We want a remote control robot beetle for next autumn, for kids of eight and up: six legs that really walk, pincers that grab, and a shell that opens to let a dart launcher come out. We sell it under our own brand and a contract toy factory makes it, 200,000 a year. They mould plastic and put things together by hand. They can drill or ream in a simple jig but don't machine parts, and nobody on the line should have to adjust anything by feel. Boxed and without the battery it has to leave the factory for about 24 dollars.

It ships built, so with the launcher out and the legs moving it must stay within 450 mm wide, 400 long and 250 high. Keep it under 1.8 kg with the battery. It should do 0.15 m/s on a hard floor, turn on the spot and step over a 10 mm cable. The pincers hold 50 g. The launcher takes our own foam darts (10.5 x 74 mm, 0.8 g), at least ten of them, comes out within a second, fires one every 1.5 s and reaches 5 m. For safety keep a dart under 1,600 J per square metre of its tip.

It runs on the 7.2 V, 1000 mAh pack from our cars: 52 x 88 x 15 mm, 150 g, keyed plug, charged outside the toy. I want 20 minutes of walking from it. The battery cover must need a tool, and its screw mustn't get lost. The handset is our 49 MHz one, so leave that out. Indoor use only, no water. Kids will hold a leg while it walks, force a jaw and push the launcher down; none of that may break it or burn a motor.

# The design

**What the brief loads**

It walks on three feet at a time, so the single foot on one side carries half the weight: 1.8 kg × 9.81 / 2 = 8.8 N. That foot stands 95 mm outboard of its hip, which puts 8.8 × 95 = 0.84 N m on the hip. The other hard cases are a child's hands: a held leg, a forced jaw, a pressed launcher. Each needs a defined slipping point.

**Choices that set the layout**

| Question | Taken | Rejected, and why |
|---|---|---|
| Leg drive | One motor a side, three geared cranks | Two servos a leg: twelve, each lift servo needing 0.84 N m where a cheap 9 g one gives about 0.2. One motor for all legs can't turn on the spot |
| Foot lift | The swing crank also lifts, through a sloping channel | A second cam and follower for each leg: six more sets of parts |
| Magazine | Turning drum of twelve bores | Ten darts in a row at the drum's 12.8 mm pitch are 128 mm wide and need a shuttle; the drum's ring is 72 mm across |
| Propulsion | Spring piston and air | Flywheels need two more motors |
| Shell doors | Wedged open by the rising launcher | A motor and gears of their own, which the cost won't carry |

That leaves five motors: two for walking, and one each for pincers, lift and firing.

**Walking from one crank**

The cranks have 50 teeth and the idlers between them 64, at module 0.8, so the hips stand 91.2 mm apart and all three cranks turn the same way. The ratio from the motor is 4 × 4 × 5 = 80.

A steel ball on a 7.5 mm throw runs in a channel behind the hip, sloping at 11°. It swings the leg 17° each way. As the ball comes nearer the hip, the slope tips the leg by 9° and the foot rises 16 mm. The middle crank stands opposite the outer two. A light sensor on each side reads a hole in the middle crank, and the controller keeps the sides half a turn apart.

- Speed: each half turn moves the body 2 × 95 × sin 16° = 52 mm. At 9,500 / 80 = 119 rpm that is 0.21 m/s without slip.
- Torque needed: at the change of feet the ball carries 8.8 × 99 / 27 = 32 N. Slope and friction (0.2) resist with about 14 N, and 14 × 7.5 = 0.11 N m.
- Torque available: a third of the motor's 13 N mm stall, × 80 × 0.9⁴, gives 0.23 N m. Stall would give 0.68.

A sprung dog clutch slips at about 0.45 N m, between those two. A leg held in mid-stroke then sees 0.45 / 0.0075 = 60 N at the ball; nearer the ends of its swing the crank's arm shrinks, and the force climbs until the leg flexes. On the pin's 7 mm overhang that is 420 N mm, or 100 MPa in its 3.5 mm neck. Acetal would break, so this pin is headed steel.

**Jaws, lift and slipping points**

The three small drives use a worm and a 40-tooth wheel. The worm's lead angle is under 5°, so jaws and launcher hold without current.

- Pincers: 232 to 1 gives 0.10 N m, shared by two geared jaws. At the last tooth, 66 mm out, each presses with 0.05 / 0.066 = 0.76 N. With rubber teeth at a friction of 0.5 they hold 0.76 N, against 0.49 N for 50 g.
- Jaw overload: the drive's clutch slips at 0.15 N m. Steeper dogs at each jaw's root release at 0.3 N m when a jaw is forced. They are unevenly spaced, so a jaw clicks in again only in its right place.
- Lift: 288 to 1 turns a 25 mm crank half a turn in 0.7 s unloaded. Its clutch slips at 0.18 N m. Raised, the crank stands 15° past dead centre, leaving the link an arm of 9 mm, so about 20 N on the muzzle makes it give way. On dead centre it would jam instead.

**Firing without an air valve**

A part-toothed gear draws the piston back by about 27 mm and lets it fly. The spring has 40 coils of 0.8 mm wire and gives 7 N at rest and 15 N cocked. An O-ring floating in its groove lets air in on the way back and seals on the way forward. A finger on a second gear then moves the drum one bore, and a sprung ball lines it up.

At 136 to 1 a cycle takes 60 × 136 / 12,500 = 0.65 s unloaded. The cocked spring asks 15 × 5.6 = 84 N mm of a drive rated at 59, and passes that rating from about halfway through the pull; stall is 176. The motor's heating over twelve shots has to be worked out.

**Pieces for a moulding shop**

At 200,000 a year moulds pay for themselves, and posts, cradles and bearings can be moulded in.

| Pieces | Material | Process | What it asks of the shape |
|---|---|---|---|
| Frame, deck, shells, shins, struts, launcher case, drum | ABS | Injection moulding | Mostly 1.8 mm walls, draft, hollow halves |
| Thighs | Glass-filled nylon (PA6-GF30) | Injection moulding | Gate at the knee, so that the fibres lie along the web |
| Cranks, worms, half of the gears, hip halves | Acetal | Injection moulding | Thinned webs, gates off running faces |
| Idlers, pinions, mating wheels, hip crosses, piston | PA6 | Injection moulding | The same |
| Feet, jaw teeth, mouth tubes | TPE | Injection moulding | Tongues or barbs to hold them |
| Lenses | PC | Injection moulding | Seat for a 5 mm lamp |
| Ball pins, axles, spindle | Steel C10C | Cold heading | Knurls, pressed to a shoulder or floor |
| Springs | Spring steel | Coiling | Seats or hooks at both ends |

Every gear pair runs acetal on nylon, which wears less than like on like. Cranks and idlers turn on 6 mm posts moulded in the frame, and only the clutch shafts get sintered bushes. The leaning door hinges are drilled, and the spindle's seats reamed, in jigs.

Bought in, among others: motors, pack, switch, four light sensors, lamps, O-ring, bushes, straight pins, darts and screws.

**Wires past a moving launcher**

One 80 × 36 mm board hangs under the frame, ahead of the battery. Only the firing motor's and its sensor's five leads cross a joint; they enter the launcher near its pivot, with a bow for slack. The lamps' leads are pressed into keyholes in the deck's front wall, clear of the front hips. Each walking motor has a resettable fuse.

**Building and opening it**

1. Build legs, clutches and worm drives as units.
2. Load the frame: sensors and pincer drive from below, gears from above. Pins through holes in the cranks set their timing, so nobody judges it by eye. The jaw sectors go in with their moulded dots facing each other, as the two firing gears do in the launcher.
3. Fit turbines, eyes and lift to the deck, screw it down and add the walking motors.
4. Drop in the launcher and drive its two shoulder screws from the sides. The rear legs later stand in front of these, so for service the pincers, lower pods, upper shells and rear legs come off first.
5. Hang the legs on 3 mm pins, then fit the upper shells.
6. Fit board, belly, lower pods and pincers from below.

The battery door has one captive M2.5 screw in a brass insert, because a thread cut in ABS would wear with every charge.

**Check against the brief**

| Target | Verdict |
|---|---|
| 450 × 400 × 250 mm | Met: about 386 wide with feet lifted, 361 long as the jaws swing, 210 high |
| Under 1.8 kg | Not shown: about 1.65 kg estimated leaves only 8%, so the pieces' masses have to be added up and a sample weighed |
| 0.15 m/s | To be tested: 0.21 unloaded and without slip; 0.11 of 0.68 N m stall slows the motors by a sixth, to about 0.18 |
| Turn on the spot | Met: the sides reverse separately |
| 10 mm cable | To be tested: 16 mm lift in mid-swing, less an estimated 2 to 3 mm of sag, but a foot near either end of its swing is lower and can catch; its path has to be worked out, and the 11° channel made steeper if need be |
| 50 g in the pincers | Met by calculation, 0.76 N against 0.49; but the teeth stand nearly 50 mm up and the jaws don't lift, so they can't pick small things off the floor, and the buyer must say whether that will do |
| Ten darts | Met: twelve |
| Launcher out in 1 s | To be tested: 0.7 s unloaded |
| A shot every 1.5 s | Met: 0.65 s unloaded; with the cocked spring's load all through, 0.65 / (1 − 84 / 176) = 1.24 s |
| 5 m range, 1,600 J/m² | To be tested: an estimated 15 m/s gives 0.09 J on 87 mm², 1,040 J/m². The domed tip may touch with less; below 0.09 / 1,600 = 56 mm² the piston spring must be weakened |
| 20 minutes | Met: 1.0 Ah / (1.6 A for the motors + 0.13 A for logic and sensors) = 35 minutes |
| Pack, tool and captive screw | Met: ribs in the 64 × 92 mm bay leave the pack 0.3 mm a side; a washer keeps the cross-recessed screw in the door |
| 49 MHz handset | Not shown: the receiver belongs on the board, which is drawn bare; it has to be designed, then tested with the handset |
| No adjusting by feel | Met: pins, shoulders and stops set most of the mechanics. The jaw sectors and firing gears could still mesh a tooth wrong, which would put a jaw 66 × sin 6.2° = 7 mm out, so dots are moulded beside the teeth that meet; the receiver's coil is tuned to a meter |
| Rough handling | Missed as drawn: slipping points are set, but a held foot still bends the thigh's 3.2 mm web at the hip with about 38 MPa in mid-stroke, more near the ends, and twists it as well. ABS yields at about 40, so the thigh is moulded in glass-filled nylon, which costs a little more; bending and twist together have to be worked out at the worst crank angle, for the ball pin and the hip cross's 3.8 mm nylon trunnions too, then tested, before release. A slipping walking clutch draws 1.6 A, over its fuse's 1.5 A, and the controller is to cut stalled motors; whether they stay cool enough is to be tested |
| 24 dollars | Not shown: parts, moulding, line time and box have to be costed before release; served by five small motors, moulded posts and doors without a drive |

Trade-offs I accept: 130 tapping screws cost line time. The body bobs about 4 mm at each change of feet and has no balance control.

Not accepted: near the bottom of the lift the crank pulls harder than in mid-stroke, so a trapped finger there needs its own test. The link must also become two sliding halves that a spring holds together and a trapped finger draws apart; the spring's force and travel have to be worked out. The piston spring's fatigue margin is narrow: the buyer must name its life in shots, and wire and coils be chosen for that.

Still missing from the model that follows are the sprung lift link and the board's parts, the receiver among them; they hold up release. Next autumn stays open until the factory has dated the moulds.

design.py (build123d, millimetres) builds the pieces and their assembly, and ends with product, the parts list, where each made piece names the folder of its shop programs. Part 1 of 4:

FILE: design.py
"""Radio-controlled six-legged beetle with pincers, opening shell and dart launcher. x is to its right, y forward, z up."""
import math
from bisect import bisect
from functools import cache
from itertools import accumulate

from build123d import *


# ================================================================ sizes
WALL = 1.8  # of shells and cases
DRAFT = 1.0
SHUT_OFF = 4  # the lean of faces on which a mould's halves slide shut
CORNER, ROOT = WALL / 2, 0.6  # inside radii between walls, and at the roots of ribs and bosses
CREASE_FLOOR = 0.8  # the width over which a deep crease is rounded
BACKLASH = 0.2  # of a pair of moulded gears, in modules
PILOT, CLEAR, HEAD_ROOM = 2.1, 2.9, 5.6  # holes for 2.6 mm tapping screws
SMALL_PILOT, SMALL_CLEAR = 1.75, 2.5  # for 2.2 mm ones
BOSS, SUNK_BOSS = 5.8, 8.6  # bosses round a pilot hole and round a sunk head
AXLE, AXLE_RUN, AXLE_SEAT, AXLE_PRESS = 3, 3.2, 3.06, 2.95  # ISO 2338 pins and knurled axles, and their holes

# hips and cranks
HIP_X, HIP_Z, HIP_PITCH = 81, 93, 91.2
HIP_YS = (-HIP_PITCH, 0, HIP_PITCH)
CRANK_REACH, CRANK_THROW = 26, 7.5  # from the hip to its crank's axle; the ball's orbit
SWEEP = 6  # the legs swing about a line that points a little to the rear
CRANK_POSE = 25  # the corner cranks at rest, from the middle of the ground stroke
TIMING_R, TIMING_D = 12.5, 5  # a crank's timing hole
SENSOR = (10.2, 5.8, 7)  # TCRT5000
TAB_SLOPE, BALL, NECK = 11, 6, 3.5  # the sloping channel behind each hip lifts the foot
DOME_R, DOME_BACK, DOME_TILT = 26, 8, 6
DOME_SCREWS = ((15.5, 9), (15, -5))
CROSS_D, CROSS_HALF, TRUNNION = 7, 8, 3.8
HIP_PIN, HIP_PIN_Z = 30, 80.5

# legs, from the hip: x outward, z up
KNEE, FOOT_TIP = (70, 16), (95, -HIP_Z)
KNEE_D, KNEE_HALF, CAP_D, CAP_HIGH = 21, 7.5, 20, 3
WEB_HALF, THIGH_HALF = 1.6, 7
THIGH_WEB = [(11.6, -9.5), (17.5, -9.5), (19.5, -3.5), (27, -7), (35, -10), (56, 0), (63, 9), (65, 24), (20, 14.6), (12.6, 14.6)]
THIGH_BACK = [(27, -3.5), (60.5, 9.5), (59, 15), (62, 25), (21, 16)]
THIGH_NOTCHES = [[(20, 11.6), (29, -13), (39, -9), (31, 14)], [(34, 14.6), (41.4, -7), (49.5, -4), (42, 16.4)], [(45, 17), (52, -1), (58.4, 1.5), (56.8, 20.6)]]
SHIN = [(6, -7), (19, -10.5), (60, -7.6), (100, -5.6), (104, -5.2), (104, 5.2), (100, 5.6), (60, 7.2), (20, 9.2), (2, 9.8)]  # along the shin from the knee, and across it
SHIN_HALF, SHIN_TEETH, TOOTH_HIGH = 5.4, (17, 26.5, 36, 45.5, 68, 77, 86), 8
STRUT_AT, FOOT_SCREW_AT = 57, 97
STRUT = [(22.2, 4), (23.6, 4), (23.6, 2.7), (42, 2.7), (42, 3.5), (48, 3.5), (48, 4.6), (50, 4.6), (50, 3.9), (51.5, 3.9), (52.5, 5), (64, 5), (66, 3.2), (70, 3.2), (70, 3.9), (73, 3.9), (73, 3.1), (78.4, 3.1)]  # from the hip, radius
STRUT_SCREW_AT, STRUT_SEAT, SHIN_SEAT = 58, 1.6, 4.8

# walking gears
MODULE, SHIFT = 0.8, 0.3
CRANK_TEETH, IDLER_TEETH, PINION_TEETH, WHEEL_TEETH = 50, 64, 10, 40
FLOOR_Z, FLOOR = 72, 2  # the frame
RIB, RIB_DEEP = 1.8, 7  # its ribs
GEAR_Z, GEAR_WIDE = 75, 5
POST_D = 6  # moulded posts that gears and links turn on
WHEEL_Z, CLUTCH_Z, SHELF_Z = 81, 87.5, 92.5
DECK_Z, WELL_X, WELL_TOP_X, SHOULDER = 81.5, 38.3, 46, (104, 111)  # the launcher's well flares between these heights
SHELF_TOP = SHELF_Z + 2

# worm drives of pincers, lift and launcher
WORM_MODULE, WORM_R, WORM_WHEEL_TEETH, WORM_WHEEL_WIDE = 0.5, 3, 40, 3.5
WORM_OFFSET = WORM_R + WORM_MODULE * WORM_WHEEL_TEETH / 2
WORM_AHEAD = 10.9  # from the motor's face to the wheel's axle
SLIP_STEM, SLIP_KEY, SLIP_FOOT, SLIP_SEATS = 6.6, 5, -4.2, (0.5, 6)  # the clutch in a wheel: its stem, square, lower end and spring seats
WORM_DEPTH = 7.6  # from the worm's axis to the plate that shuts its case
CASE_SCREWS = ((9.4, -20), (-39, 1.4))

# shells: rows of (y, middle, half width, height, fullness)
ARMOUR = [(-127, 53, 34, 32, 2.1), (-105, 52, 39, 38, 2.1), (-70, 49, 47, 47, 2.1), (-30, 46, 53, 54, 2.1), (10, 45, 55, 57, 2.1), (50, 46, 53, 56, 2.1), (90, 49, 45, 50, 2.1), (131, 53, 34, 39, 2.1)]
ARMOUR_EDGE = [(57, -126), (52, -70), (49.5, 0), (48.2, 37), (50.2, 88), (54, 130)]
ARMOUR_RIM, RIM = [(48, -126), (57, -126), (76, -123.5), (100, -120)], 4.4  # the thick lip round a turbine
ARMOUR_SKIRT = [(-114, 85), (-111, 104), (-104, 110), (-60, 112), (-20, 114), (20, 116), (60, 119), (104, 116), (116, 110), (119, 85)]  # y, z of its lower edge
WINDOWS = [[(61, -104), (61, -119), (77, -114), (79, -97)], [(59, -79), (60, -95), (81, -88), (82, -70)], [(57, -54), (58, -70), (83, -59), (85, -38)], [(56, -27), (56, -45), (84, -24), (86, -7), (74, -6)],
           [(57, 37), (74, 17), (86, 17), (84, 34), (57, 55)], [(60, 66), (82, 52), (80, 68), (60, 79)], [(60, 88), (79, 78), (77, 91), (60, 100)], [(60, 109), (75, 103), (73, 118), (60, 121)]]
RECESS_DEEP, RECESS_SLOPE = 4.2, 28
ARMOUR_RING, ARMOUR_SLITS = (58.5, -6), (((86, -88), (85, -79)), ((84, 89), (83, 97)))
DOOR_NOTCH = [(47, 19), (52.6, 25), (52.6, 33), (47, 35)]  # for a door that is pushed wide open
ARMOUR_SCREWS = ((66, -71.5), (68, 8), (68, 79))
LINER_POST_X, LINER_POST_OFF, LINER_POST_D, LINER_POST_Z = 75, 24.7, 9.2, 104  # either side of an idler, 1 mm clear of its teeth
COLLAR_R, COLLAR_FACE, SOCKET_R = 29, 14, DOME_R + 0.5
LAND = 0.6  # the height of the armour's edge round a collar
POD = [(-122, 55, 32, 30, 2.1), (-112, 55, 33, 31, 2.5), (-91, 55, 38, 33, 3.6), (-78, 55, 39, 32, 3), (-60, 55, 40, 30, 2.1), (-45, 55, 41, 30, 2), (-30, 55, 42, 30, 2.1), (-14, 55, 43, 32, 2.9), (0, 55, 43, 33, 3.4),
       (14, 55, 43, 32, 2.9), (30, 55, 43, 30, 2.1), (45, 55, 42, 30, 2), (60, 55, 41, 30, 2.1), (78, 55, 39, 32, 3), (91, 55, 38, 33, 3.6), (112, 55, 33, 31, 2.5), (127, 55, 31, 30, 2.1)]
POD_EDGE = 56.5
BELLY = [(-109, 0, 14, 3, 2.4), (-106, 0, 26, 10, 2.5), (-96, 0, 39, 20, 2.7), (-80, 0, 48, 26, 3), (-50, 0, 54, 29, 3.2), (0, 0, 54, 29, 3.2), (52, 0, 54, 28, 3.2), (85, 0, 50, 24, 2.9), (105, 0, 42, 18, 2.6), (118, 0, 28, 10, 2.3), (125, 0, 9, 3, 2.2)]
BELLY_CREASES, BELLY_CREASE = (-93, -72, -22, 28, 73), 3.2
BELLY_SCREWS, BELLY_POST_Z = ((23, -98), (45, -38), (45, 50)), 65
BELLY_LEDGE = (24, -111, 4)  # behind the switch: half width, rear and height
TIE_HOLES = ((41, -55), (40, 62))  # keyholes for the ties of the box
BAY, BAY_TOP = (32, -82, 10), 68  # half width, rear and front of the battery door
PACK, PACK_X, PACK_PLAY = (52, 88, 15), 4.5, 0.3  # six of the largest HR6 cells with tabs and sleeve
BAY_SCREW, SWITCH_AT = (0, -86.4), (0, -99, 66)
PLATE_Z = 110
PLATE = [(35, 0, 130, 42.5, 2), (60, 0, 108, 42.5, 2), (88, 0, 89, 40, 2), (105, 0, 85, 36.5, 2), (132, 0, 77, 30.5, 2)]
PLATE_SCREWS, CANOPY_SCREWS = ((0, 106), (42, 64), (-42, 64)), ((0, 81), (25, 49), (-25, 49))
SHELL_Z, SHELL_WALL, SHELL_SEAM = 130, 2.4, 36
CANOPY = [(SHELL_SEAM, -30, 84, 45.5, 1.9), (55, -30, 75, 42.5, 1.9), (75, -30, 61, 37.5, 1.9), (96, -30, 40, 28, 1.9)]
DOOR = [(-90, -30, 85, 36, 1.9), (-55, -30, 87, 47, 1.9), (-20, -30, 88, 52, 1.9), (10, -30, 87, 51, 1.9), (SHELL_SEAM + 1, -30, 84, 45.5, 1.9)]
DOOR_CREASES = (-38, -2)
DOOR_PLAN = [(0.3, 35.4), (34, 35.4), (49, 31.5), (62, 31.5), (62, -88), (48, -85), (24, -70), (0.3, -64)]
DOOR_SILL = [(-95, 138), (-70, 142.5), (-30, 149), (10, 151), (40, 151)]  # y, z of its lower edge
HINGE, HINGE_LEAN, DOOR_OPEN, DOOR_RANGE = (34, 53, 141), 8, 31.9, 60
TURBINE_X, TURBINE_Y, TURBINE_R, TURBINE_LONG, VANES = 53, -115, 25, 23, 9
EYE_X, EYE_Z, EYE_R, FACE_Y = 52, 98, 28, 116
MOUTH_X, MOUTH_Z = 12, 80

# pincers: x outward and y forward from the root
ROOT_TEETH, ROOT_Y = 58, 101
ROOT_X, ROOT_PITCH = MODULE * ROOT_TEETH / 2, 360 / ROOT_TEETH
ROOT_SEAT, ROOT_GEAR_Z, ROOT_GEAR_WIDE = FLOOR_Z + FLOOR + 0.4, 76, 4
ROOT_FIRST, ROOT_SECTOR = 180 - 7 * ROOT_PITCH, 20  # the right sector's first tooth, and how many it has
ROOT_DOGS = (0, 70, 150, 250)  # unevenly spaced, so that a forced jaw clicks in again only where it belongs
PINCER_Z, PINCER_RISE, PINCER_HALF = 43, 0.13, 5.5
PINCER_ARM = [(-7, -2), (-3, -7), (8, -8), (40, -8), (56, 1), (57, 8), (33, 11), (26, 8), (8, 8), (-3, 7), (-7, 3)]
PINCER_ELBOW = [(31, 9), (57, 6), (60, 13), (54, 30), (37, 28), (30, 17)]
PINCER_SPINE = [(34, 24), (43, 24), (43.5, 46), (41.6, 60), (39.5, 70.5), (35, 70.5), (36.4, 59), (37, 45)]
PINCER_RAIL, PINCER_NICKS = [(51, 28), (53.6, 28), (50.8, 50), (43, 69.2), (40.4, 69.2), (48.2, 50)], ((12, 1), (20, 1), (16, -1))
PINCER_RIBS, PINCER_SCREWS = ((36, 55), (44.5, 53.5), (53, 51), (60.5, 48), (68.5, 44.5)), ((48, 3), (40.5, 44))
PINCER_SEAT = 1.8  # of those screws, under the seam
PINCER_SHUT, PINCER_WIDE = 42, 2  # the right sector meets its stops; shut, the tips all but touch

# launcher: y along the barrel from the drum's back, z across it
LAUNCHER_AT, ELEVATION, LIFT = (0, -76, 135), 35, 24
PIVOT, PIVOT_SCREW, LEAD_HOLE_Y, LEAD_HOLE = (-42, -13), (4, 4.1, 5.6), -47, 5.6  # the screw's shoulder, its length and the head
BORES, BORE_CIRCLE, DART_D, DART_LONG = 12, 24.8, 10.5, 74
BORE_D, BORE_WAIST = 10.55, 27  # a bore is narrowest here, and seals round its dart
BACK_PLATE, BAND_END, DRUM_END, RING_END, BAND_R, RING_R = 2, 21, 65, 79, 32.8, 36
TAIL = [(-113, 9, 5, 3, 2.2), (-111, 9, 11, 10, 2.3), (-104, 8, 18, 18, 2.5), (-92, 7, 24, 23, 2.7), (-76, 5, 29, 25, 2.8), (-56, 4, 32, 25, 2.8), (-30, 3.5, 33, 25, 2.8), (-17, 3.5, 33, 25, 2.7), (-3, 3, 31.5, 23, 2.1)]
TAIL_CREASES, TAIL_CREASE, TAIL_FRONT, TAIL_HALF = (-90, -56, -17), 1.3, -3.4, 25
TAIL_SCREWS = ((-45, 30.3), (-29, -22.5), (-106, 12))
TUBE_Z, TUBE_X, TUBE_PEGS = 14, 29, (-22, -36)
TUBE = [(-2, 6.2), (-5, 6.2), (-5, 5.4), (-14, 5.4), (-14.5, 4.4), (-44.6, 4.4), (-45, 4), (-45.4, 4.4), (-54, 4.4), (-56.5, 3.6), (-58, 2)]  # y, radius
PISTON_Z, CYLINDER_D, CYLINDER_END, PISTON_FRONT, PISTON_END, SPRING_SEAT = 19, 18, -40.5, -7.4, -47, -79
MAIN_TEETH, SECTOR_TEETH, SECTOR_CUT, MAIN_AT, MAIN_X, MAIN_WIDE = 34, 14, 9, (-47.5, 6.5), -15, 3.6
PEG_CIRCLE, PEG_D, PEG_LONG, PEG_PHASE, FINGER_R = 16.7, 2.4, 3, 3, 19.2
DETENT_Z, DETENT_SEAT, SPINDLE, NOSE_Y = -10, -12.25, 4, 85
LIFT_AT, LIFT_TEETH, LINK_X = (54, 121), 72, 8.5
WING = (17.5, 8, 7.5)  # on the nose: its reach, height and length
BOARD, BOARD_NOTCH, BOARD_AT = (80, 36, 1.6), (26, 3), (0, 31, 66)
BOARD_SCREWS = ((-36, 14), (36, 14), (-36, -14), (36, -14))
SOCKETS = {"right": (-26.5, 14.2, 2.5, 0), "pincer": (-18.4, 14.2, 2, 0), "lift": (-10.9, 14.2, 2, 0), "lift sensor": (-3.6, 14.2, 2, 0), "fire": (5.6, 14.2, 2, 0), "fire sensor": (13, 14.2, 2, 0), "left": (26.1, 14.2, 2.5, 0),
           "right sensor": (-36.4, 3.4, 2, 90), "left sensor": (35.4, 3.4, 2, 90), "eyes": (-36.4, -7.8, 2, 90),
           "switch": (27.2, -14, 2, 0), "pack": (16.6, -15.2, 4.8, 0), "aerial": (-30.8, -16.2, 0, 0)}  # first pin, pitch, direction


# ================================================================ features that many pieces share
def polar(r, angle, about=(0, 0)):
    return about[0] + r * math.cos(math.radians(angle)), about[1] + r * math.sin(math.radians(angle))


def bearing(a, b):
    """The direction from a to b, in degrees."""
    return math.degrees(math.atan2(b[1] - a[1], b[0] - a[0]))


def lean(height, draft=DRAFT):
    return abs(height) * math.tan(math.radians(draft))


def both(points):
    """The points and their mirror images about x = 0."""
    return [(side * p[0], *p[1:]) for side in (1, -1) for p in points]


def cut(*tools):
    add(list(tools), mode=Mode.SUBTRACT)


def keep(tool):
    add(tool, mode=Mode.INTERSECT)


def inside_corners(part):
    """The edges at which two faces meet in a hollow corner of 55 degrees or more."""
    sides = {}
    for face in part.faces():
        for edge in face.edges():
            sides.setdefault(edge, []).append(face)
    pairs = ((edge, *(face.normal_at(edge @ 0.5) for face in faces)) for edge, faces in sides.items() if len(faces) == 2)
    return ShapeList(edge for edge, a, b in pairs if a.cross(b).dot(edge % 0.5) < 0 and a.get_angle(b) > 55)


def ease(piece, radius, where=lambda at: True):
    """Rounds the hollow corners of the piece in hand whose middles lie there."""
    fillet([edge for edge in inside_corners(piece.part) if where(edge @ 0.5)], radius)


def turned(points, at=(0, 0), plane=Plane.XY, arc=360):
    """A solid of revolution standing on the plane, from (radius, height) corners; "arc" before a point bends the side through it."""
    points = [*points, points[0]]
    with BuildSketch(Plane.XZ, mode=Mode.PRIVATE) as profile:
        with BuildLine():
            for k, p in enumerate(points[1:], 1):
                if p == "arc":
                    ThreePointArc(points[k - 1], points[k + 1], points[k + 2])
                elif "arc" not in points[max(k - 2, 0):k]:
                    Line(points[k - 1], p)
        make_face()
    return revolve(profile.sketch, Axis.Z, arc, mode=Mode.PRIVATE).solid().moved(plane.location * Location((*at, 0)))


def post(at, d, z0, z1, draft=DRAFT, plane=Plane.XY):
    """A round post or hole, d across at z0, that tapers toward z1."""
    base = Plane((*at, z0), x_dir=(1, 0, 0), z_dir=(0, 0, z1 - z0))
    solid = Solid.make_cone(d / 2, d / 2 - lean(z1 - z0, draft), abs(z1 - z0), base) if draft else Solid.make_cylinder(d / 2, abs(z1 - z0), base)
    return solid.moved(plane.location)


def hole(at, d, z0, z1, plane=Plane.XY):
    return post(at, d, z0, z1, 0, plane)


def footing(at, d, z):
    """The radius at the root of a post that stands at a floor's edge; it runs out inside the post."""
    centre = (d / 2 + CORNER - 0.15, z + CORNER)
    return turned([(0, z - 0.5), (centre[0], z - 0.5), (centre[0], z), "arc", polar(CORNER, 225, centre), polar(CORNER, 180, centre), (0, centre[1])], at)


def socket(at, d, z0, z1, plane=Plane.XY, grip=None):
    """A blind hole for a pin, with a lead-in at its mouth z0; a deep one is parallel only at its floor."""
    way, spare = math.copysign(1, z1 - z0), max(abs(z1 - z0) - (grip or 25 / d), 0)
    r, neck = d / 2 + lean(spare, 0.7), [(d / 2, z0 + way * (spare + 0.4))] * (spare > 0)
    return turned([(0, z0 - way * 0.3), (r + 0.3, z0 - way * 0.3), (r + 0.3, z0), (r, z0 + way * 0.4), *neck, (d / 2, z1), (0, z1)], at, plane)


def pilot(at, d, z0, z1, plane=Plane.XY):
    """The drafted hole in which a tapping screw cuts its thread, with a lead-in at its mouth z0."""
    way, r = math.copysign(1, z1 - z0), d / 2 + 0.04
    return turned([(0, z0 - way * 0.3), (r + 0.3, z0 - way * 0.3), (r + 0.3, z0), (r, z0 + way * 0.4), (r - lean(z1 - z0, 0.6), z1), (0, z1)], at, plane)


def sunk(at, seat, mouth, plane=Plane.XY, floor=3, head=HEAD_ROOM, shank=CLEAR):
    """The hole for a screw whose head lies sunk at height seat, and comes from mouth."""
    end = seat - math.copysign(floor, mouth - seat)
    return turned([(0, end), (shank / 2, end), (shank / 2, seat), (head / 2, seat), (head / 2 + lean(mouth - seat), mouth), (0, mouth)], at, plane)


def inset(points, by):
    """The polygon with each side moved inward."""
    ring = list(zip(points[-1:] + points[:-1], points, points[1:] + points[:1]))
    hand = math.copysign(1, sum(a[0] * b[1] - b[0] * a[1] for a, b, _ in ring))
    out = []
    for a, b, c in ring:
        n, m = (Vector(p[1] - q[1], q[0] - p[0]).normalized() * hand for p, q in ((a, b), (b, c)))
        step = (n + m) * (by / (1 + n.dot(m)))
        out.append((b[0] + step.X, b[1] + step.Y, *b[2:]))
    return out


def contour(points, z, by):
    """The edges of an outline at height z through (x, y) or (x, y, corner radius), moved inward by `by`."""
    points = inset(list(points), by)
    ring = list(zip(points[-1:] + points[:-1], points, points[1:] + points[:1]))
    hand = sum(a[0] * b[1] - b[0] * a[1] for a, b, _ in ring)
    corners, edges = [], []
    for a, b, c in ring:
        p = Vector(b[0], b[1], z)
        u, v = ((Vector(q[0], q[1], z) - p).normalized() for q in (a, c))
        if len(b) < 3:
            corners.append((p,))
            continue
        r, half = max(b[2] + by * math.copysign(1, hand * u.cross(v).Z), 0.1), math.radians(u.get_angle(v)) / 2
        corners.append((p + u * (r / math.tan(half)), p + (u + v).normalized() * (r / math.sin(half) - r), p + v * (r / math.tan(half))))
    for this, following in zip(corners, corners[1:] + corners[:1]):
        edges += [Edge.make_three_point_arc(*this)] if len(this) > 1 else []
        edges.append(Edge.make_line(this[-1], following[0]))
    return edges


def slab(points, z0, z1, draft=DRAFT, by=0.0, plane=Plane.XY):
    """A drafted extrusion: the outline, moved inward by `by`, lies at z0 and tapers toward z1."""
    foot, top = contour(points, z0, by), contour(points, z1, by + lean(z1 - z0, draft))
    if not draft:
        return Solid.extrude(Face(Wire(foot)), (0, 0, z1 - z0)).moved(plane.location)
    sides = [Face(Wire.make_polygon([a @ 0, a @ 1, b @ 1, b @ 0])) if a.geom_type == GeomType.LINE else Face.make_surface_from_curves(a, b) for a, b in zip(foot, top)]
    return Solid(Shell([Face(Wire(foot)), Face(Wire(top)), *sides])).fix().moved(plane.location)


def prism(points, z0, z1, plane=Plane.XY):
    return slab(points, z0, z1, 0, 0, plane)


def rect(x0, y0, x1, y1, *radius):
    return [(x0, y0, *radius), (x1, y0, *radius), (x1, y1, *radius), (x0, y1, *radius)]


def strip(a, b, wide, *radius):
    """The outline of a rib or slot from a to b."""
    way = bearing(a, b)
    return [(*polar(wide / 2, way + turn, end), *radius) for end, turn in ((a, 90), (a, -90), (b, -90), (b, 90))]


def notch(at, d, top, z0, z1, plane, draft=2):
    """A round-bottomed cradle in a rib, open toward top."""
    way = math.copysign(1, top - at[1])
    mouth = d / 2 + lean(top - at[1], draft)
    with BuildSketch(plane.offset(z0), mode=Mode.PRIVATE) as gap:
        with BuildLine():
            ThreePointArc((at[0] - d / 2, at[1]), (at[0], at[1] - way * d / 2), (at[0] + d / 2, at[1]))
            Polyline((at[0] + d / 2, at[1]), (at[0] + mouth, top), (at[0] - mouth, top), (at[0] - d / 2, at[1]))
        make_face()
    return extrude(gap.sketch, z1 - z0, plane.z_dir, mode=Mode.PRIVATE).solid()


# ---------------------------------------------------------------- lofted skins
@cache
def profile(rows):
    """Fine rows on a curve that passes through the given ones and never overshoots them."""
    steps = [math.hypot(b[0] - a[0], max(abs(v - u) for u, v in zip(a[1:4], b[1:4]))) for a, b in zip(rows, rows[1:])]
    rates = [[(v - u) / h for u, v in zip(a, b)] for a, b, h in zip(rows, rows[1:], steps)]
    slopes = [rates[0], *([2 * p * q / (p + q) if p * q > 0 else 0 for p, q in zip(a, b)] for a, b in zip(rates, rates[1:])), rates[-1]]
    return [*([(1 + 2 * t) * (1 - t) ** 2 * a + t * (1 - t) ** 2 * h * p + t * t * (3 - 2 * t) * b + t * t * (t - 1) * h * q for a, b, p, q in zip(rows[k], rows[k + 1], slopes[k], slopes[k + 1])]
              for k, h in enumerate(steps) for t in (i / 24 for i in range(24))), list(rows[-1])]


def between(keys, rows, key):
    k = min(max(bisect(keys, key) - 1, 0), len(keys) - 2)
    t = (key - keys[k]) / (keys[k + 1] - keys[k])
    return [a + (b - a) * t for a, b in zip(rows[k], rows[k + 1])]


def height(rows, x, y):
    """How high the skin stands over its base at x, y."""
    fine = profile(tuple(rows))
    _, middle, half, high, n = between([r[0] for r in fine], fine, y)
    return high * max(1 - abs((x - middle) / half) ** n, 0) ** (1 / n)


def arch(y, middle, half, high, n, base, way):
    """The section at y: half a superellipse on the base line, whose feet lean in by the draft."""
    draft = min(lean(high, 2.5), 0.3 * half)
    turns = [k * math.pi / 200 for k in range(201)]
    rise = [abs(math.sin(t)) ** (2 / n) if 0 < k < 200 else 0 for k, t in enumerate(turns)]
    fine = [(middle + (half - draft * r * (1 - r)) * math.copysign(abs(math.cos(t)) ** (2 / n), math.cos(t)), y, base + way * high * r) for t, r in zip(turns, rise)]
    run = [0, *accumulate(math.dist(a, b) for a, b in zip(fine, fine[1:]))]
    points = [Vector(between(run, fine, run[-1] * k / 14)) for k in range(15)]
    tangents = [Vector(-draft, 0, up * way * high).normalized() * (run[-1] / 14) for up in (1, -1)]
    return Wire([Edge.make_spline(points, tangents, parameters=list(range(15)), scale=False), Edge.make_line(points[-1], points[0])])


def hull(rows, base, wall=0.0, way=1, shut=(False, False), creases=(), crease=0.0, step=9, floor=0.0):
    """The solid under a skin that is lofted through the rows, above (way 1) or below (-1) the base, in segments between its creases,
    whose floors are rounded over the width `floor`.
    With wall: the room inside it, which runs past the base and past ends that aren't shut."""
    fine, ends = profile(tuple(rows)), [rows[0][0], rows[-1][0]]
    if wall:
        inner = []
        for a, r, b in zip(fine[:1] + fine, fine, fine[1:] + fine[-1:]):
            slopes = [(b[i] - a[i]) / (b[0] - a[0]) for i in (2, 3)]
            along = wall * math.sin(math.atan(sum(slopes) / 2))
            inner.append([r[0] + along, r[1], *(r[i] + m * along - wall * math.hypot(1, m) for i, m in zip((2, 3), slopes)), r[4]])
        fine, ends = inner, [end + out * (-wall if closed else wall / 2) for end, out, closed in zip(ends, (-1, 1), shut)]
    keys, marks, past, parts = [r[0] for r in fine], [ends[0], *creases, ends[1]], wall / 2, []
    outer, short = [rows[0][0], *creases, rows[-1][0]], 0 if wall else floor / 2

    def section(k, y):
        r = between(keys, fine, y)
        t = 2 * (r[0] - outer[k]) / (outer[k + 1] - outer[k]) - 1
        dip = crease * t ** 4 if (k > 0 if t < 0 else k < len(creases)) else 0
        return [*r[:2], r[2] - dip, r[3] - dip + past, r[4]]

    for k, (y0, y1) in enumerate(zip(marks, marks[1:])):
        if k and short:
            a, foot, b = section(k - 1, y0 - short), section(k, y0), section(k, y0 + short)
            parts.append(Solid.make_loft([arch(*r, base, way) for r in (a, [(u + 2 * v + w) / 4 for u, v, w in zip(a, foot, b)], b)]))
        y0, y1 = y0 + short * (k > 0), y1 - short * (k < len(creases))
        dense = [section(k, y0 + (y1 - y0) * i / 120) for i in range(121)]
        run = [0, *accumulate(math.dist(a[:4], b[:4]) for a, b in zip(dense, dense[1:]))]
        count = max(round(run[-1] / step), 6)
        parts.append(Solid.make_loft([arch(*between(run, dense, run[-1] * i / count), base - way * past, way) for i in range(count + 1)]))
    return parts[0].fuse(*parts[1:]) if creases else parts[0]


# ---------------------------------------------------------------- gear teeth
def flank(module, teeth, shift):
    """(radius, half angle) of a 20 degree involute tooth from root to tip."""
    pitch, alpha = module * teeth / 2, math.radians(20)
    base, root, tip = pitch * math.cos(alpha), pitch + module * (shift - 1.25), pitch + module * (shift + 0.9)
    involute = lambda a: math.tan(a) - a
    half = lambda r: math.degrees((math.pi / 2 + 2 * shift * math.tan(alpha) - BACKLASH / 2) / teeth + involute(alpha) - involute(math.acos(min(base / r, 1))))
    start = base if base > root + 0.15 * module else root
    return [(r, half(r)) for r in [root] * (start > root) + [start, (start + tip) / 2, tip]]


def toothed(teeth, shift, z0, z1, count=None, first=0, module=MODULE):
    """A spur gear with a tooth at the angle first; with count, a sector that has only so many teeth from there on."""
    side, edges, pitch = flank(module, teeth, shift), [], 360 / teeth
    point = lambda r, a: Vector(*polar(r, first + a), z0)
    for k in range(count or teeth):
        rise, fall = ([point(r, k * pitch + way * a) for r, a in side] for way in (-1, 1))
        following = 360 if k + 1 == (count or teeth) else (k + 1) * pitch
        edges += [Edge.make_three_point_arc(*rise[-3:]), Edge.make_line(rise[-1], fall[-1]), Edge.make_three_point_arc(*fall[-3:])]
        edges += [Edge.make_line(*p[:2]) for p in (rise, fall) if len(side) > 3]
        edges.append(Edge.make_three_point_arc(fall[0], point(side[0][0], (k * pitch + following) / 2), point(side[0][0], following - side[0][1])))
    return Solid.extrude(Face(Wire(edges)), (0, 0, z1 - z0))


def coring(r0, r1, face, floor):
    """The ring that thins a wheel's web or hollows its hub."""
    taper = lean(face - floor, 2)
    return turned([(r0, face), (r0 + taper, floor), (r1 - taper, floor), (r1, face)])


def timing_mark(teeth, angle, face, floor):
    """A dot in a gear's rim, beside the tooth or gap that must meet the other gear's dot."""
    return post(polar(MODULE * teeth / 2 - 2.2, angle), 1.2, face, floor, 30)


def apart(teeth_a, teeth_b):
    return MODULE * (teeth_a + teeth_b) / 2


def in_mesh(a, teeth_a, phase_a, b, teeth_b):
    """The angle at which gear b stands, so that its teeth lie in the gaps of gear a."""
    way = bearing(a, b)
    return way + 180 + 180 / teeth_b + (way - phase_a) * teeth_a / teeth_b


# ================================================================ legs
# Leg pieces lie in the leg's plane: x outward from the hip, y up, z across. A "near" half (side 1) takes the screw heads.
def crank_ball(angle):
    """A crank's ball from its hip, seen from above; angle 0 is the middle of the ground stroke."""
    return polar(CRANK_THROW, 180 + angle, (-CRANK_REACH, 0))


BALL_REACH = math.hypot(*crank_ball(CRANK_POSE))
SHIN_WAY, SHIN_LONG = bearing(KNEE, FOOT_TIP), math.dist(KNEE, FOOT_TIP)
STRUT_EYE = polar(STRUT_AT, SHIN_WAY, KNEE)
STRUT_WAY, STRUT_LONG = bearing((0, 0), STRUT_EYE), math.hypot(*STRUT_EYE)
TAB = Plane((-BALL_REACH, 0, 0), x_dir=(*polar(1, TAB_SLOPE), 0), z_dir=(0, 0, 1))
TAB_END, TAB_SLOT, TAB_LIP, TAB_BACK, CHEEK = -4.2, 18.6, -3.6, 5.2, CROSS_D / 2 + 0.4
TAB_SCREWS, FIN, FIN_TOP = ((-0.5, 8), (10.5, 8)), 3, 11.2  # they hold the channel shut at both ends of the ball's travel
TAB_TONGUE = rect(2.8, 7, 7.2, 9, 0.8)  # carries the shear between the halves


def along(plane):
    """The plane whose z is that plane's x, for what is turned about a leg's length."""
    return Plane(plane.origin, x_dir=plane.y_dir, z_dir=plane.x_dir)


def sided(part, side):
    return part if side > 0 else mirror(part, Plane.XY)


def dome_room(wall):
    """Half of the hip's dome, `wall` inside its skin; its flat back leans so that it clears the hip posts through the lift."""
    back = Plane((DOME_BACK + wall, 0, 0), z_dir=(*polar(1, -DOME_TILT), -lean(1, 1.5)))
    with BuildPart(mode=Mode.PRIVATE) as dome:
        Sphere(DOME_R - wall, rotation=(0, 0, 180))
        split(bisect_by=back, keep=Keep.TOP)
        split(bisect_by=Plane.XY.offset(-wall), keep=Keep.TOP)
    return dome.part


@cache
def hip_half(side):
    strut = along(Plane.XY.rotated((0, 0, STRUT_WAY)))
    with BuildPart() as hip:
        add(dome_room(0))
        cut(dome_room(WALL))
        add([post(at, SUNK_BOSS - 0.4 if side > 0 else BOSS, WEB_HALF, DOME_R, -DRAFT) & dome_room(WALL / 2) for at in DOME_SCREWS])
        if side > 0:
            add([slab(rect(DOME_BACK, y - 2.8, x, y + 2.8), WEB_HALF, DOME_R, -DRAFT) & dome_room(WALL / 2) for x, y in DOME_SCREWS])
        add(slab([(-19, 0.5), (-9, -7), (DOME_BACK + 0.3, -7), (DOME_BACK + 1.8, 8), (-10, 10.2), (-19, 7.2)], CHEEK, CHEEK + 3))  # cheek
        add(slab(rect(TAB_END, TAB_LIP, TAB_SLOT + 2.4, TAB_BACK), 0, TAB_BACK, plane=TAB))  # tab
        add(slab([(TAB_END + 0.3, TAB_BACK - 1), (TAB_SLOT, TAB_BACK - 1), (TAB_SCREWS[1][0] + 2.4, FIN_TOP, 3), (TAB_END + 0.3, FIN_TOP, 3)], 0, FIN, plane=TAB))
        if side > 0:
            add(slab(TAB_TONGUE, 0, -1.6, 3, plane=TAB))
            cut(*(hole(at, CLEAR, -1, FIN + 1, TAB) for at in TAB_SCREWS))
        else:
            add([post(at, BOSS + 0.2, 0, TAB_BACK, plane=TAB) for at in TAB_SCREWS])
            cut(slab(TAB_TONGUE, 0, 1.8, 3, -0.03, TAB), *(pilot(at, PILOT, 0, TAB_BACK + 0.1, TAB) for at in TAB_SCREWS))
        cut(hole((0, 0), BALL + 0.25, TAB_END - 1, TAB_SLOT, along(TAB)))
        cut(slab(rect(TAB_END - 1, -12, TAB_SLOT, 0), -0.5, NECK / 2 + 0.35, plane=TAB))
        cut(socket((0, 0), TRUNNION + 0.2, CHEEK, CHEEK + 4))
        cut(prism(rect(DOME_BACK + 3.5, -6.5, DOME_R + 1, 17.3), -1, WEB_HALF))  # the thigh's way in
        cut(hole((0, 0), 2 * STRUT[2][1] + 0.1, 22, DOME_R + 1, strut))
        for at in DOME_SCREWS:
            cut(sunk(at, WEB_HALF + 2, DOME_R) if side > 0 else pilot(at, PILOT, WEB_HALF, math.sqrt(DOME_R ** 2 - (math.hypot(*at) + 1) ** 2) - 2))
    return sided(hip.part, side)


def make_hip_near():
    return hip_half(1)


def make_hip_far():
    return hip_half(-1)


def make_hip_cross():
    """Turns on the upright hip pin and carries the leg on its trunnions."""
    with BuildPart() as cross:
        add([post((0, 0), CROSS_D, 0, end) for end in (CROSS_HALF, -CROSS_HALF)])
        add([turned([(0, 0), (3, 0), (3, CHEEK - 0.15), (TRUNNION / 2, CHEEK - 0.15), (TRUNNION / 2, CHEEK + 2.6), (TRUNNION / 2 - 0.3, CHEEK + 2.9), (0, CHEEK + 2.9)], plane=plane) for plane in (Plane.XZ, Plane.ZX)])
        cut(socket((0, 0), AXLE_RUN, CROSS_HALF, -CROSS_HALF - 1, grip=20))
    return cross.part


def make_thigh():
    with BuildPart() as thigh:
        add(slab(THIGH_BACK, 0, THIGH_HALF, 5))
        cut(*(slab(gap, THIGH_HALF + 0.1, -1, 5) for gap in THIGH_NOTCHES))
        cut(post((0, 0), 2 * DOME_R + 0.2, 0, THIGH_HALF + 1, -DRAFT), post(KNEE, KNEE_D + 0.4, 0, THIGH_HALF + 1, -DRAFT))
        add([slab(THIGH_WEB, 0, WEB_HALF), post(KNEE, KNEE_D - 5, 0, WEB_HALF)])
        cut(hole(KNEE, BOSS + 0.2, -1, 3), *(hole(at, CLEAR, -1, 3) for at in DOME_SCREWS))
        mirror(about=Plane.XY)
    return thigh.part


def shin_room(wall):
    return slab(SHIN, 0, SHIN_HALF - wall, 16, wall).fuse(post((0, 0), KNEE_D - 2 * wall, 0, KNEE_HALF - 2 - wall))


@cache
def shin_half(side):
    """x runs from the knee to the foot."""
    thigh, strut = Location(KNEE, SHIN_WAY).inverse(), STRUT_WAY - SHIN_WAY
    with BuildPart() as shin:
        add([slab(SHIN, 0, SHIN_HALF, 16), post((0, 0), KNEE_D, 0, KNEE_HALF)])
        for at in SHIN_TEETH:
            wide = 6.2 - at * 0.024
            add(slab([(at - 3.4, -wide), (at + 1.6, -wide), (at + 4.4, 0), (at + 1.6, wide), (at - 3.4, wide)], SHIN_HALF - 1, TOOTH_HIGH - at * 0.008, 35))
        cut(shin_room(WALL), post((0, 0), KNEE_D - 3.6, KNEE_HALF - 2, KNEE_HALF + 1, 0))
        cut(prism(inset(THIGH_WEB, -0.15), -1, WEB_HALF + 0.05).moved(thigh))
        cut(prism(strip((STRUT_AT, 0), polar(-14, strut, (STRUT_AT, 0)), 5.2), -1, WEB_HALF + 0.05))
        cut(prism(rect(FOOT_SCREW_AT, -2.2, SHIN_LONG, 2.2), -1, WEB_HALF))
        add(post((0, 0), BOSS, KNEE_HALF - 3, 0))
        if side < 0:
            add(post((0, 0), BOSS - 0.4, KNEE_HALF - 3, KNEE_HALF + 0.5))
        for at in (STRUT_AT, FOOT_SCREW_AT):
            add([post((at, 0), 4.6, SHIN_HALF - 1, 0), post((at, 0), 7.8 if at == STRUT_AT else 7.2, SHIN_HALF - 1, 7, 12)])
            cut(sunk((at, 0), SHIN_SEAT, 9, floor=5.4, head=4.6, shank=SMALL_CLEAR) if side > 0 else pilot((at, 0), SMALL_PILOT, 0, 5.7))
        cut(hole((0, 0), CLEAR, -1, KNEE_HALF) if side > 0 else pilot((0, 0), PILOT, 0, KNEE_HALF - 0.5))
    return sided(shin.part, side)


def make_shin_near():
    return shin_half(1)


def make_shin_far():
    return shin_half(-1)


@cache
def strut_half(side):
    """The imitation cylinder that braces the shin; x runs from the hip."""
    with BuildPart() as strut:
        add(turned([(0, STRUT[0][0]), *((r, s) for s, r in STRUT), (0, STRUT[-1][0])], plane=along(Plane.XY), arc=180))
        add([slab(rect(STRUT[-1][0] - 1, -2.4, STRUT_LONG, 2.4), 0, WEB_HALF), post((STRUT_LONG, 0), 7.6, 0, WEB_HALF)])
        cut(hole((STRUT_LONG, 0), 4.7, -1, 3), *(slab(rect(STRUT_SCREW_AT + way * 3.2, -2.6, STRUT_SCREW_AT + way * 5.2, 2.6), 0, 2.4, 5) for way in (1, -1)))
        cut(sunk((STRUT_SCREW_AT, 0), STRUT_SEAT, 6, head=4.6, shank=SMALL_CLEAR) if side > 0 else pilot((STRUT_SCREW_AT, 0), SMALL_PILOT, 0, 5.2))
    return sided(strut.part, side)


def make_strut_near():
    return strut_half(1)


def make_strut_far():
    return strut_half(-1)


def make_knee_cap():
    spigot = (KNEE_D - 3.6) / 2 - 0.03
    with BuildPart() as cap:
        add(turned([(3, -1.8), (spigot - 0.3, -1.8), (spigot, -1.4), (spigot, 0), (CAP_D / 2, 0), (CAP_D / 2 - 0.1, CAP_HIGH - 1), (CAP_D / 2 - 1.1, CAP_HIGH), (7.2, CAP_HIGH), (6.4, 0), (4.4, 0), (4.2, 1.2), (3, 1.2)]))
    return cap.part


def make_foot():
    """The rubber tip, trapped between the shin's halves."""
    start, tip = SHIN[4][0], SHIN_LONG
    with BuildPart() as foot:
        add(slab([(start, -SHIN[5][1]), *((tip - y / math.tan(math.radians(SHIN_WAY)), y, 2.6) for y in (-4, 4)), (start, SHIN[5][1])], 0, 5.2, 9))
        add([slab(rect(FOOT_SCREW_AT + 1, -2.1, start + 1, 2.1), 0, WEB_HALF), post((FOOT_SCREW_AT, 0), 6.4, 0, WEB_HALF)])
        cut(hole((FOOT_SCREW_AT, 0), 4.5, -1, 3))
        mirror(about=Plane.XY)
    return foot.part


# ================================================================ bought parts
# 280 and 130 motors: diameter, flats, length, boss, its height, shaft's length, end cap, terminals
WALK_CAN, SMALL_CAN, SHAFT = (24.2, 18.3, 30.8, 8, 2, 10, 6, 3.5), (20.1, 15.1, 25, 6.1, 1.6, 9, 5, 3), 2
SWITCH_BODY, SWITCH_TRAVEL, SWITCH_PINS = (12.7, 6.9, 8), 4, (-4.7, 0, 4.7)
BUSH = (6, 4, 9, 1.5)  # sintered: outer diameter, length, flange and its thickness
STANDING, HANGING = (Align.CENTER, Align.CENTER, Align.MIN), (Align.CENTER, Align.CENTER, Align.MAX)


def make_motor(can):
    d, flats, long, boss, high, _, cap, tabs = can
    with BuildPart() as motor:
        for less, z0, z1 in ((0, 0, cap - long), (1, cap - long, -long)):
            with BuildSketch(Plane.XY.offset(z0)):
                Circle((d - less) / 2)
                Rectangle(d + 1, flats - less, mode=Mode.INTERSECT)
            extrude(amount=z1 - z0)
        fillet(motor.faces().sort_by(Axis.Z)[-1].edges(), 0.9)
        add([hole((0, 0), boss, 0, high), hole((0, 0), boss, -long, -long - tabs / 2)])
        cut(hole((0, 0), SHAFT + 0.04, -high - 1, high + 1))
        with Locations((-d * 0.33, 0, -long), (d * 0.33, 0, -long)):
            Box(0.4, d * 0.1, tabs, align=HANGING)  # terminals
    return motor.part


def make_motor_shaft(can):
    with BuildPart() as shaft:
        add(hole((0, 0), SHAFT, -can[4] - 0.9, can[5]))
        chamfer(shaft.edges().group_by(Axis.Z)[-1], 0.2)
    return shaft.part


def make_pin(d, long):
    """ISO 2338, and the plain shape of the knurled axles."""
    with BuildPart() as pin:
        Cylinder(d / 2, long, align=STANDING)
        chamfer(pin.edges().filter_by(GeomType.CIRCLE), d / 10)
    return pin.part


def make_shoulder_screw():
    """Tapping screw 2.6 x 8 with a plain shoulder, from the shoulder's face."""
    d, long, head = PIVOT_SCREW
    with BuildPart() as screw:
        add(turned([(0, -8), (0.26, -8), (1.3, -5.9), (1.3, 0), (d / 2, 0), (d / 2, long), (head / 2, long), (head / 2, long + 1.2), (head * 0.33, long + 2), (0, long + 2)]))
        cut(*(prism(strip(polar(-1.3, way), polar(1.3, way), 0.55), long + 0.7, long + 2) for way in (0, 90)))
    return screw.part


def make_screw(d, long, flange=0):
    """A pan-head tapping screw with a cross recess; with flange, one with a washer head."""
    head, high = {2.2: (4.2, 1.83), 2.6: (4.9, 2.16)}[d]
    rim = [(flange / 2, 0), (flange / 2, 0.6), (head / 2, 0.6)] if flange else [(head / 2, 0)]
    with BuildPart() as screw:
        add(turned([(0, -long), (0.1 * d, -long), (d / 2, 0.8 * d - long), (d / 2, 0), *rim, (head / 2, high * 0.58), (head * 0.33, high), (0, high)]))
        cut(*(prism(strip(polar(-head * 0.27, way), polar(head * 0.27, way), 0.55), high * 0.4, high) for way in (0, 90)))
    return screw.part


def make_countersunk_screw():
    """ISO 7050 ST2.2 x 9.5, from the top of its head."""
    with BuildPart() as screw:
        add(turned([(0, -9.5), (0.2, -9.5), (1.1, -7.8), (1.1, -1.1), (2.1, -0.1), (0, -0.1)]))
    return screw.part


def make_bush():
    outer, long, flange, thick = BUSH
    with BuildPart() as bush:
        add([hole((0, 0), outer, thick - long, 0), hole((0, 0), flange, 0, thick)])
        cut(hole((0, 0), AXLE, -long, long))
        rims = bush.edges().filter_by(GeomType.CIRCLE).group_by(Axis.Z)
        chamfer(rims[0] + rims[-1], 0.2)
    return bush.part


def make_ring(bore, cord):
    with BuildPart() as ring:
        Torus((bore + cord) / 2, cord / 2)
    return ring.part


def make_ball():
    with BuildPart() as ball:
        Sphere(2)
    return ball.part


def make_dart():
    """Foam, with a soft tip."""
    r = DART_D / 2
    with BuildPart() as dart:
        add(turned([(1.7, 0), (r, 0), (r, DART_LONG - r), "arc", polar(r, 45, (0, DART_LONG - r)), (0, DART_LONG), (0, 40), (1.7, 40)]))
    return dart.part


def make_lamp():
    with BuildPart() as lamp:
        add(turned([(0, 0), (2.9, 0), (2.9, 1), (2.5, 1), (2.5, 6.1), "arc", polar(2.5, 45, (0, 6.1)), (0, 8.6)]))
        Box(3, 0.5, 4, align=HANGING)
    return lamp.part


def make_block(size, radius, along=Axis.Y):
    """The battery pack, its plug and pad, and the light sensor."""
    with BuildPart() as block:
        Box(*size, align=STANDING)
        fillet(block.edges().filter_by(along), radius)
    return block.part


def make_machine_screw():
    """ISO 7045 M2.5 x 8."""
    with BuildPart() as screw:
        add(turned([(0, -8), (0.95, -8), (1.25, -7.7), (1.25, 0), (2.5, 0), (2.5, 0.9), (1.45, 2.1), (0, 2.1)]))
        cut(*(prism(strip(polar(-1.3, way), polar(1.3, way), 0.55), 0.9, 2.1) for way in (0, 90)))
    return screw.part


def make_sleeve(outer, long):
    """The insert and the retaining washer of that screw."""
    with BuildPart() as sleeve:
        add(turned(rect(1.25, -long, outer / 2, 0)))
    return sleeve.part


def make_switch_body():
    long, wide, high = SWITCH_BODY
    with BuildPart() as body:
        Box(long - 0.4, wide - 0.4, high, align=STANDING)
        add(prism(rect(-long / 2, -wide / 2, long / 2, wide / 2), 0.8, high))
        cut(prism(rect(-4.1, -1.6, 4.1, 1.6), high - 1, high + 1))
        with Locations(*((x, 0, -1.2) for x in SWITCH_PINS)):
            Box(1.2, 0.4, 4)
    return body.part


def make_switch_lever():
    with BuildPart() as lever:
        add(prism(rect(-SWITCH_TRAVEL, -1.5, 0, 1.5), SWITCH_BODY[2] - 0.95, SWITCH_BODY[2] + 4))
    return lever.part


# ================================================================ walking gears
# Each side: motor pinion 10, clutch 40/10, compound 40/10, idler 64, cranks 50: 80 to 1.
CRANKS = [polar(CRANK_REACH, 180 - SWEEP, (HIP_X, y)) for y in HIP_YS]
IDLERS = [(x, y + HIP_PITCH / 2) for x, y in CRANKS[:2]]
LINER_POSTS = [(LINER_POST_X, y + way * LINER_POST_OFF) for _, y in IDLERS for way in (-1, 1)]
RIB_YS = [CRANKS[k][1] + dy for k, dy in ((0, 20), (1, -20), (1, 20), (2, -25.6))]  # the frame's cross ribs pass where the gears meet, or just beside
COMPOUND_AT = polar(apart(IDLER_TEETH, PINION_TEETH), 185, IDLERS[1])
CLUTCH_AT = polar(apart(WHEEL_TEETH, PINION_TEETH), 85, COMPOUND_AT)
MOTOR_WAY = -25
MOTOR_AT = polar(apart(WHEEL_TEETH, PINION_TEETH), MOTOR_WAY, CLUTCH_AT)
CAP_EARS = 16.6
BALL_AT, BALL_Z, BALL_BOSS, BALL_FOOT = (-CRANK_THROW, 0), HIP_Z - GEAR_Z, 11, 1.5
CLUTCH_DOGS, DOG_CIRCLE, CLUTCH_SPRING, TURRET_TOP = 6, 5.8, 8, 105

CLUTCH_AXLE, CLUTCH_AXLE_D, CLUTCH_AXLE_Z = 30, AXLE - 0.04, FLOOR_Z + FLOOR + 0.6
SPRING_FOOT, COLLAR_HUB, CLUTCH_JOURNAL = CLUTCH_Z + 2, 2.5, 4
CLUTCH_SHOULDERS = (CLUTCH_Z - CLUTCH_AXLE_Z, SPRING_FOOT + CLUTCH_SPRING - COLLAR_HUB - CLUTCH_AXLE_Z)  # along the axle
BUSH_SEATS = (WHEEL_Z - 0.15 - BUSH[3], SPRING_FOOT + CLUTCH_SPRING + 2.2 + BUSH[3])  # of a clutch, in frame and deck


def wheel_on_post(teeth, shift):
    return toothed(teeth, shift, 0, GEAR_WIDE).cut(post((0, 0), POST_D + 0.27, -0.5, GEAR_WIDE + 0.5), coring(POST_D / 2 + 2.2, MODULE * teeth / 2 - 3.2, -0.01, GEAR_WIDE - 2.2))


CRANK_GATE = (0, 7.4)  # a pad under the web; the gate's scar runs over a groove in the frame


def make_crank():
    """Pins through the timing holes set a side's three cranks at assembly; a sensor reads the middle one's, and so the controller keeps the sides half a turn apart."""
    with BuildPart() as crank:
        add(wheel_on_post(CRANK_TEETH, SHIFT))
        add([post(BALL_AT, 6.4, GEAR_WIDE, end) for end in (0, BALL_BOSS)])
        add(post(CRANK_GATE, 2.6, GEAR_WIDE - 1, 0))
        cut(socket(BALL_AT, NECK - 0.05, BALL_BOSS, BALL_FOOT), hole((TIMING_R, 0), TIMING_D, -1, GEAR_WIDE + 1))
    return crank.part


def make_ball_pin():
    """Headed, and knurled where it is pressed into its crank; z is the crank's."""
    r, waist = NECK / 2, BALL_Z - math.sqrt(BALL ** 2 - NECK ** 2) / 2
    with BuildPart() as pin:
        add(turned([(0, BALL_FOOT), (r - 0.3, BALL_FOOT), (r, BALL_FOOT + 0.3), (r, waist), "arc", (BALL / 2, BALL_Z), (0, BALL_Z + BALL / 2)]))
    return pin.part


def make_idler():
    with BuildPart() as idler:
        add(wheel_on_post(IDLER_TEETH, -SHIFT))
    return idler.part


def make_compound_gear():
    step = WHEEL_Z - GEAR_Z
    with BuildPart() as gear:
        add([toothed(PINION_TEETH, SHIFT, 0, step), toothed(WHEEL_TEETH, -SHIFT, step, step + 4)])
        cut(coring(3.6, 13, step + 4.01, step + 2), socket((0, 0), AXLE_RUN, step + 4, -1, grip=20))
    return gear.part


def dogs(z, high, flank, play=0.0, angles=range(0, 360, 360 // CLUTCH_DOGS)):
    """The ring of cones of a slip clutch; with play, their seats."""
    return [post(polar(DOG_CIRCLE, angle), 2.9 + play, z, z + high + 2 * play, flank) for angle in angles]


def clutch_axle_profile():
    r, (low, high) = CLUTCH_AXLE_D / 2, CLUTCH_SHOULDERS
    return [(0, 0), (r - 0.3, 0), (r, 0.3), (r, low), (CLUTCH_JOURNAL / 2, low), (CLUTCH_JOURNAL / 2, high), (r, high), (r, CLUTCH_AXLE - 0.3), (r - 0.3, CLUTCH_AXLE), (0, CLUTCH_AXLE)]


def make_clutch_axle():
    """Pinion and collar are pressed over its knurls up to the shoulders, which set the spring's length."""
    with BuildPart() as axle:
        add(turned(clutch_axle_profile()))
    return axle.part


def make_clutch_pinion():
    """Pressed on its axle. Against 2.5 N of spring its dogs ride out of the wheel at 0.45 N m on the cranks, when a leg is held."""
    flange = CLUTCH_Z - WHEEL_Z
    with BuildPart() as pinion:
        add([toothed(PINION_TEETH, SHIFT, 0, flange - 1.8), post((0, 0), 16, flange - 1.8, flange)])
        add(dogs(flange, 0.7, 40))
        cut(socket((0, 0), CLUTCH_AXLE_D - 0.05, flange, -1))
    return pinion.part


def make_clutch_wheel():
    with BuildPart() as wheel:
        add(toothed(WHEEL_TEETH, -SHIFT, 0, 4))
        cut(coring(3.3, 13, 4.01, 2), socket((0, 0), CLUTCH_JOURNAL + 0.2, 4, -1))
        cut(*dogs(0, 0.7, 40, 0.06))
    return wheel.part


def make_clutch_collar():
    with BuildPart() as collar:
        add([post((0, 0), 10, 0, 2), post((0, 0), 6, 0, -COLLAR_HUB)])
        cut(socket((0, 0), CLUTCH_AXLE_D - 0.05, -COLLAR_HUB, 3))
    return collar.part


def coil(outer, wire, long):
    with BuildPart() as spring:
        with BuildSketch():
            Circle(outer / 2)
            Circle(outer / 2 - wire, mode=Mode.SUBTRACT)
        extrude(amount=long)
    return spring.part


SPRINGS = {"clutch": (8, 0.5, CLUTCH_SPRING), "slip": (8, 0.5, SLIP_SEATS[1] - SLIP_SEATS[0]), "root": (8, 0.8, 8), "piston": (8, 0.8, PISTON_FRONT - 2 - SPRING_SEAT), "detent": (3.8, 0.45, 10)}  # outer diameter, wire, fitted length


def make_clutch_spring():
    return coil(*SPRINGS["clutch"])


def make_motor_pinion():
    with BuildPart() as pinion:
        add(toothed(PINION_TEETH, SHIFT, 0, 5.5))
        cut(socket((0, 0), SHAFT - 0.06, 5.5, -1))
    return pinion.part


def can_outline(can, by):
    """A motor can with its flats toward y."""
    return rect(-can[0] / 2 - by, -can[1] / 2 - by, can[0] / 2 + by, can[1] / 2 + by, 3)


def make_motor_cap():
    """Holds a walking motor upright on the deck."""
    top = WALK_CAN[2]
    with BuildPart() as cap:
        add([slab(can_outline(WALK_CAN, 2.2), 0, top + 1.6), slab(rect(-CAP_EARS - 3.6, -4.5, CAP_EARS + 3.6, 4.5, 3.5), 0, 2)])
        cut(slab(can_outline(WALK_CAN, 0.6), 0, top + 0.02))
        cut(hole((0, 0), WALK_CAN[3] + 0.1, top - 1, top + 3), *(hole((way * CAP_EARS, 0), CLEAR - 0.15, -1, 3) for way in (1, -1)))
        cut(prism(rect(-10.5, -3.1, 10.5, 3.1, 0.5), top - 1, top + 3))  # passes the plug of the motor's leads, and vents it
    return cap.part


# ================================================================ worm drives
WORM_LEAD, WORM_LONG, WORM_START = math.pi * WORM_MODULE, 13, 2


def make_worm():
    root, tip = WORM_R - 1.2 * WORM_MODULE, WORM_R + 0.9 * WORM_MODULE
    gap = lambda r: WORM_LEAD / 4 + 0.02 + (r - WORM_R) * math.tan(math.radians(20))
    groove = Face(Wire.make_polygon([(r, 0, way * gap(r)) for r, way in ((root, -1), (tip + 0.2, -1), (tip + 0.2, 1), (root, 1))]))
    turn = Solid.sweep(groove, Wire([Edge.make_helix(WORM_LEAD, WORM_LEAD, WORM_R)]), is_frenet=True)
    mesh = WORM_AHEAD - WORM_START
    with BuildPart() as worm:
        add(hole((0, 0), 2 * tip, 0, WORM_LONG))
        for k in range(-3, 4):
            cut(turn.moved(Location((0, 0, mesh + k * WORM_LEAD))))
        cut(socket((0, 0), SHAFT - 0.06, 0, WORM_LONG - 1.5))
    return worm.part


def make_worm_wheel():
    """Of the launcher."""
    half = WORM_WHEEL_WIDE / 2
    with BuildPart() as wheel:
        add([toothed(WORM_WHEEL_TEETH, 0, -half, half, module=WORM_MODULE), post((0, 0), 13, half, WORM_DEPTH - 0.2), toothed(PINION_TEETH, SHIFT, WORM_DEPTH - 0.2, 2 * WORM_DEPTH)])
        cut(coring(3.1, 5, -half - 0.01, WORM_DEPTH - 2), socket((0, 0), AXLE_RUN, -half, 2 * WORM_DEPTH + 1, grip=20))
    return wheel.part


def slip_key(by):
    return slab(rect(-SLIP_KEY / 2, -SLIP_KEY / 2, SLIP_KEY / 2, SLIP_KEY / 2, 1.2), -WORM_WHEEL_WIDE / 2, SLIP_FOOT, 0.6, by)


def make_slip_pinion():
    """Drives the lift or the pincers. Its stem carries spring, wheel and collar."""
    half = WORM_WHEEL_WIDE / 2
    with BuildPart() as pinion:
        add([toothed(PINION_TEETH, SHIFT, WORM_DEPTH - 0.2, 2 * WORM_DEPTH), post((0, 0), 13, SLIP_SEATS[1], WORM_DEPTH - 0.2)])
        add([post((0, 0), SLIP_STEM + 0.15, SLIP_SEATS[1], -half, 0.6), slip_key(0)])
        cut(*(socket((0, 0), AXLE_RUN, end, SLIP_SEATS[1], grip=1.5) for end in (2 * WORM_DEPTH, SLIP_FOOT)))
    return pinion.part


def make_slip_wheel():
    """Against 2.5 N of spring it rides off the collar's dogs at 28 N mm, half of what the motor can give:
    at the end of the pincers' stroke, on a finger under the launcher, or when either is forced."""
    half = WORM_WHEEL_WIDE / 2
    with BuildPart() as wheel:
        add(toothed(WORM_WHEEL_TEETH, 0, -half, half, module=WORM_MODULE))
        cut(hole((0, 0), SLIP_STEM + 0.25, -half - 1, half), post((0, 0), 8.4, SLIP_SEATS[0], half + 0.1, -5), coring(5.5, 8, half + 0.01, SLIP_SEATS[0]), *dogs(-half, 0.7, 40, 0.06))
    return wheel.part


def make_slip_collar():
    """Pressed on the stem's square, up to its shoulder."""
    top = -WORM_WHEEL_WIDE / 2
    with BuildPart() as collar:
        add([post((0, 0), 15.4, top, top - 1.6), post((0, 0), 9, top - 1, SLIP_FOOT), *dogs(top, 0.7, 40)])
        cut(slip_key(0.03))
    return collar.part


def make_slip_spring():
    return coil(*SPRINGS["slip"])


CASE = [(13.2, -25.2, 5), (13.2, 13.2, 11), (-13.2, 13.2, 11), (-13.2, -0.8, CORNER), (-44, -0.8, 3), (-44, -25.2, 3)]
CASE_DEEP, CASE_END, CASE_BOSS = 2 * WORM_DEPTH, CASE[-1][0], SLIP_FOOT - WORM_DEPTH - 0.15
CASE_LEADS = [way * SMALL_CAN[0] * 0.33 - WORM_OFFSET for way in (-1, 1)]  # in line with the motor's terminals


def lead_notches(by):
    """Open to the rim, so that the motor drops in with its leads and plug on."""
    return [notch((y, -WORM_DEPTH), 1.8 + 2 * by, 0.1, CASE_END - 1, CASE_END + 3, Plane.YZ, SHUT_OFF) for y in CASE_LEADS]
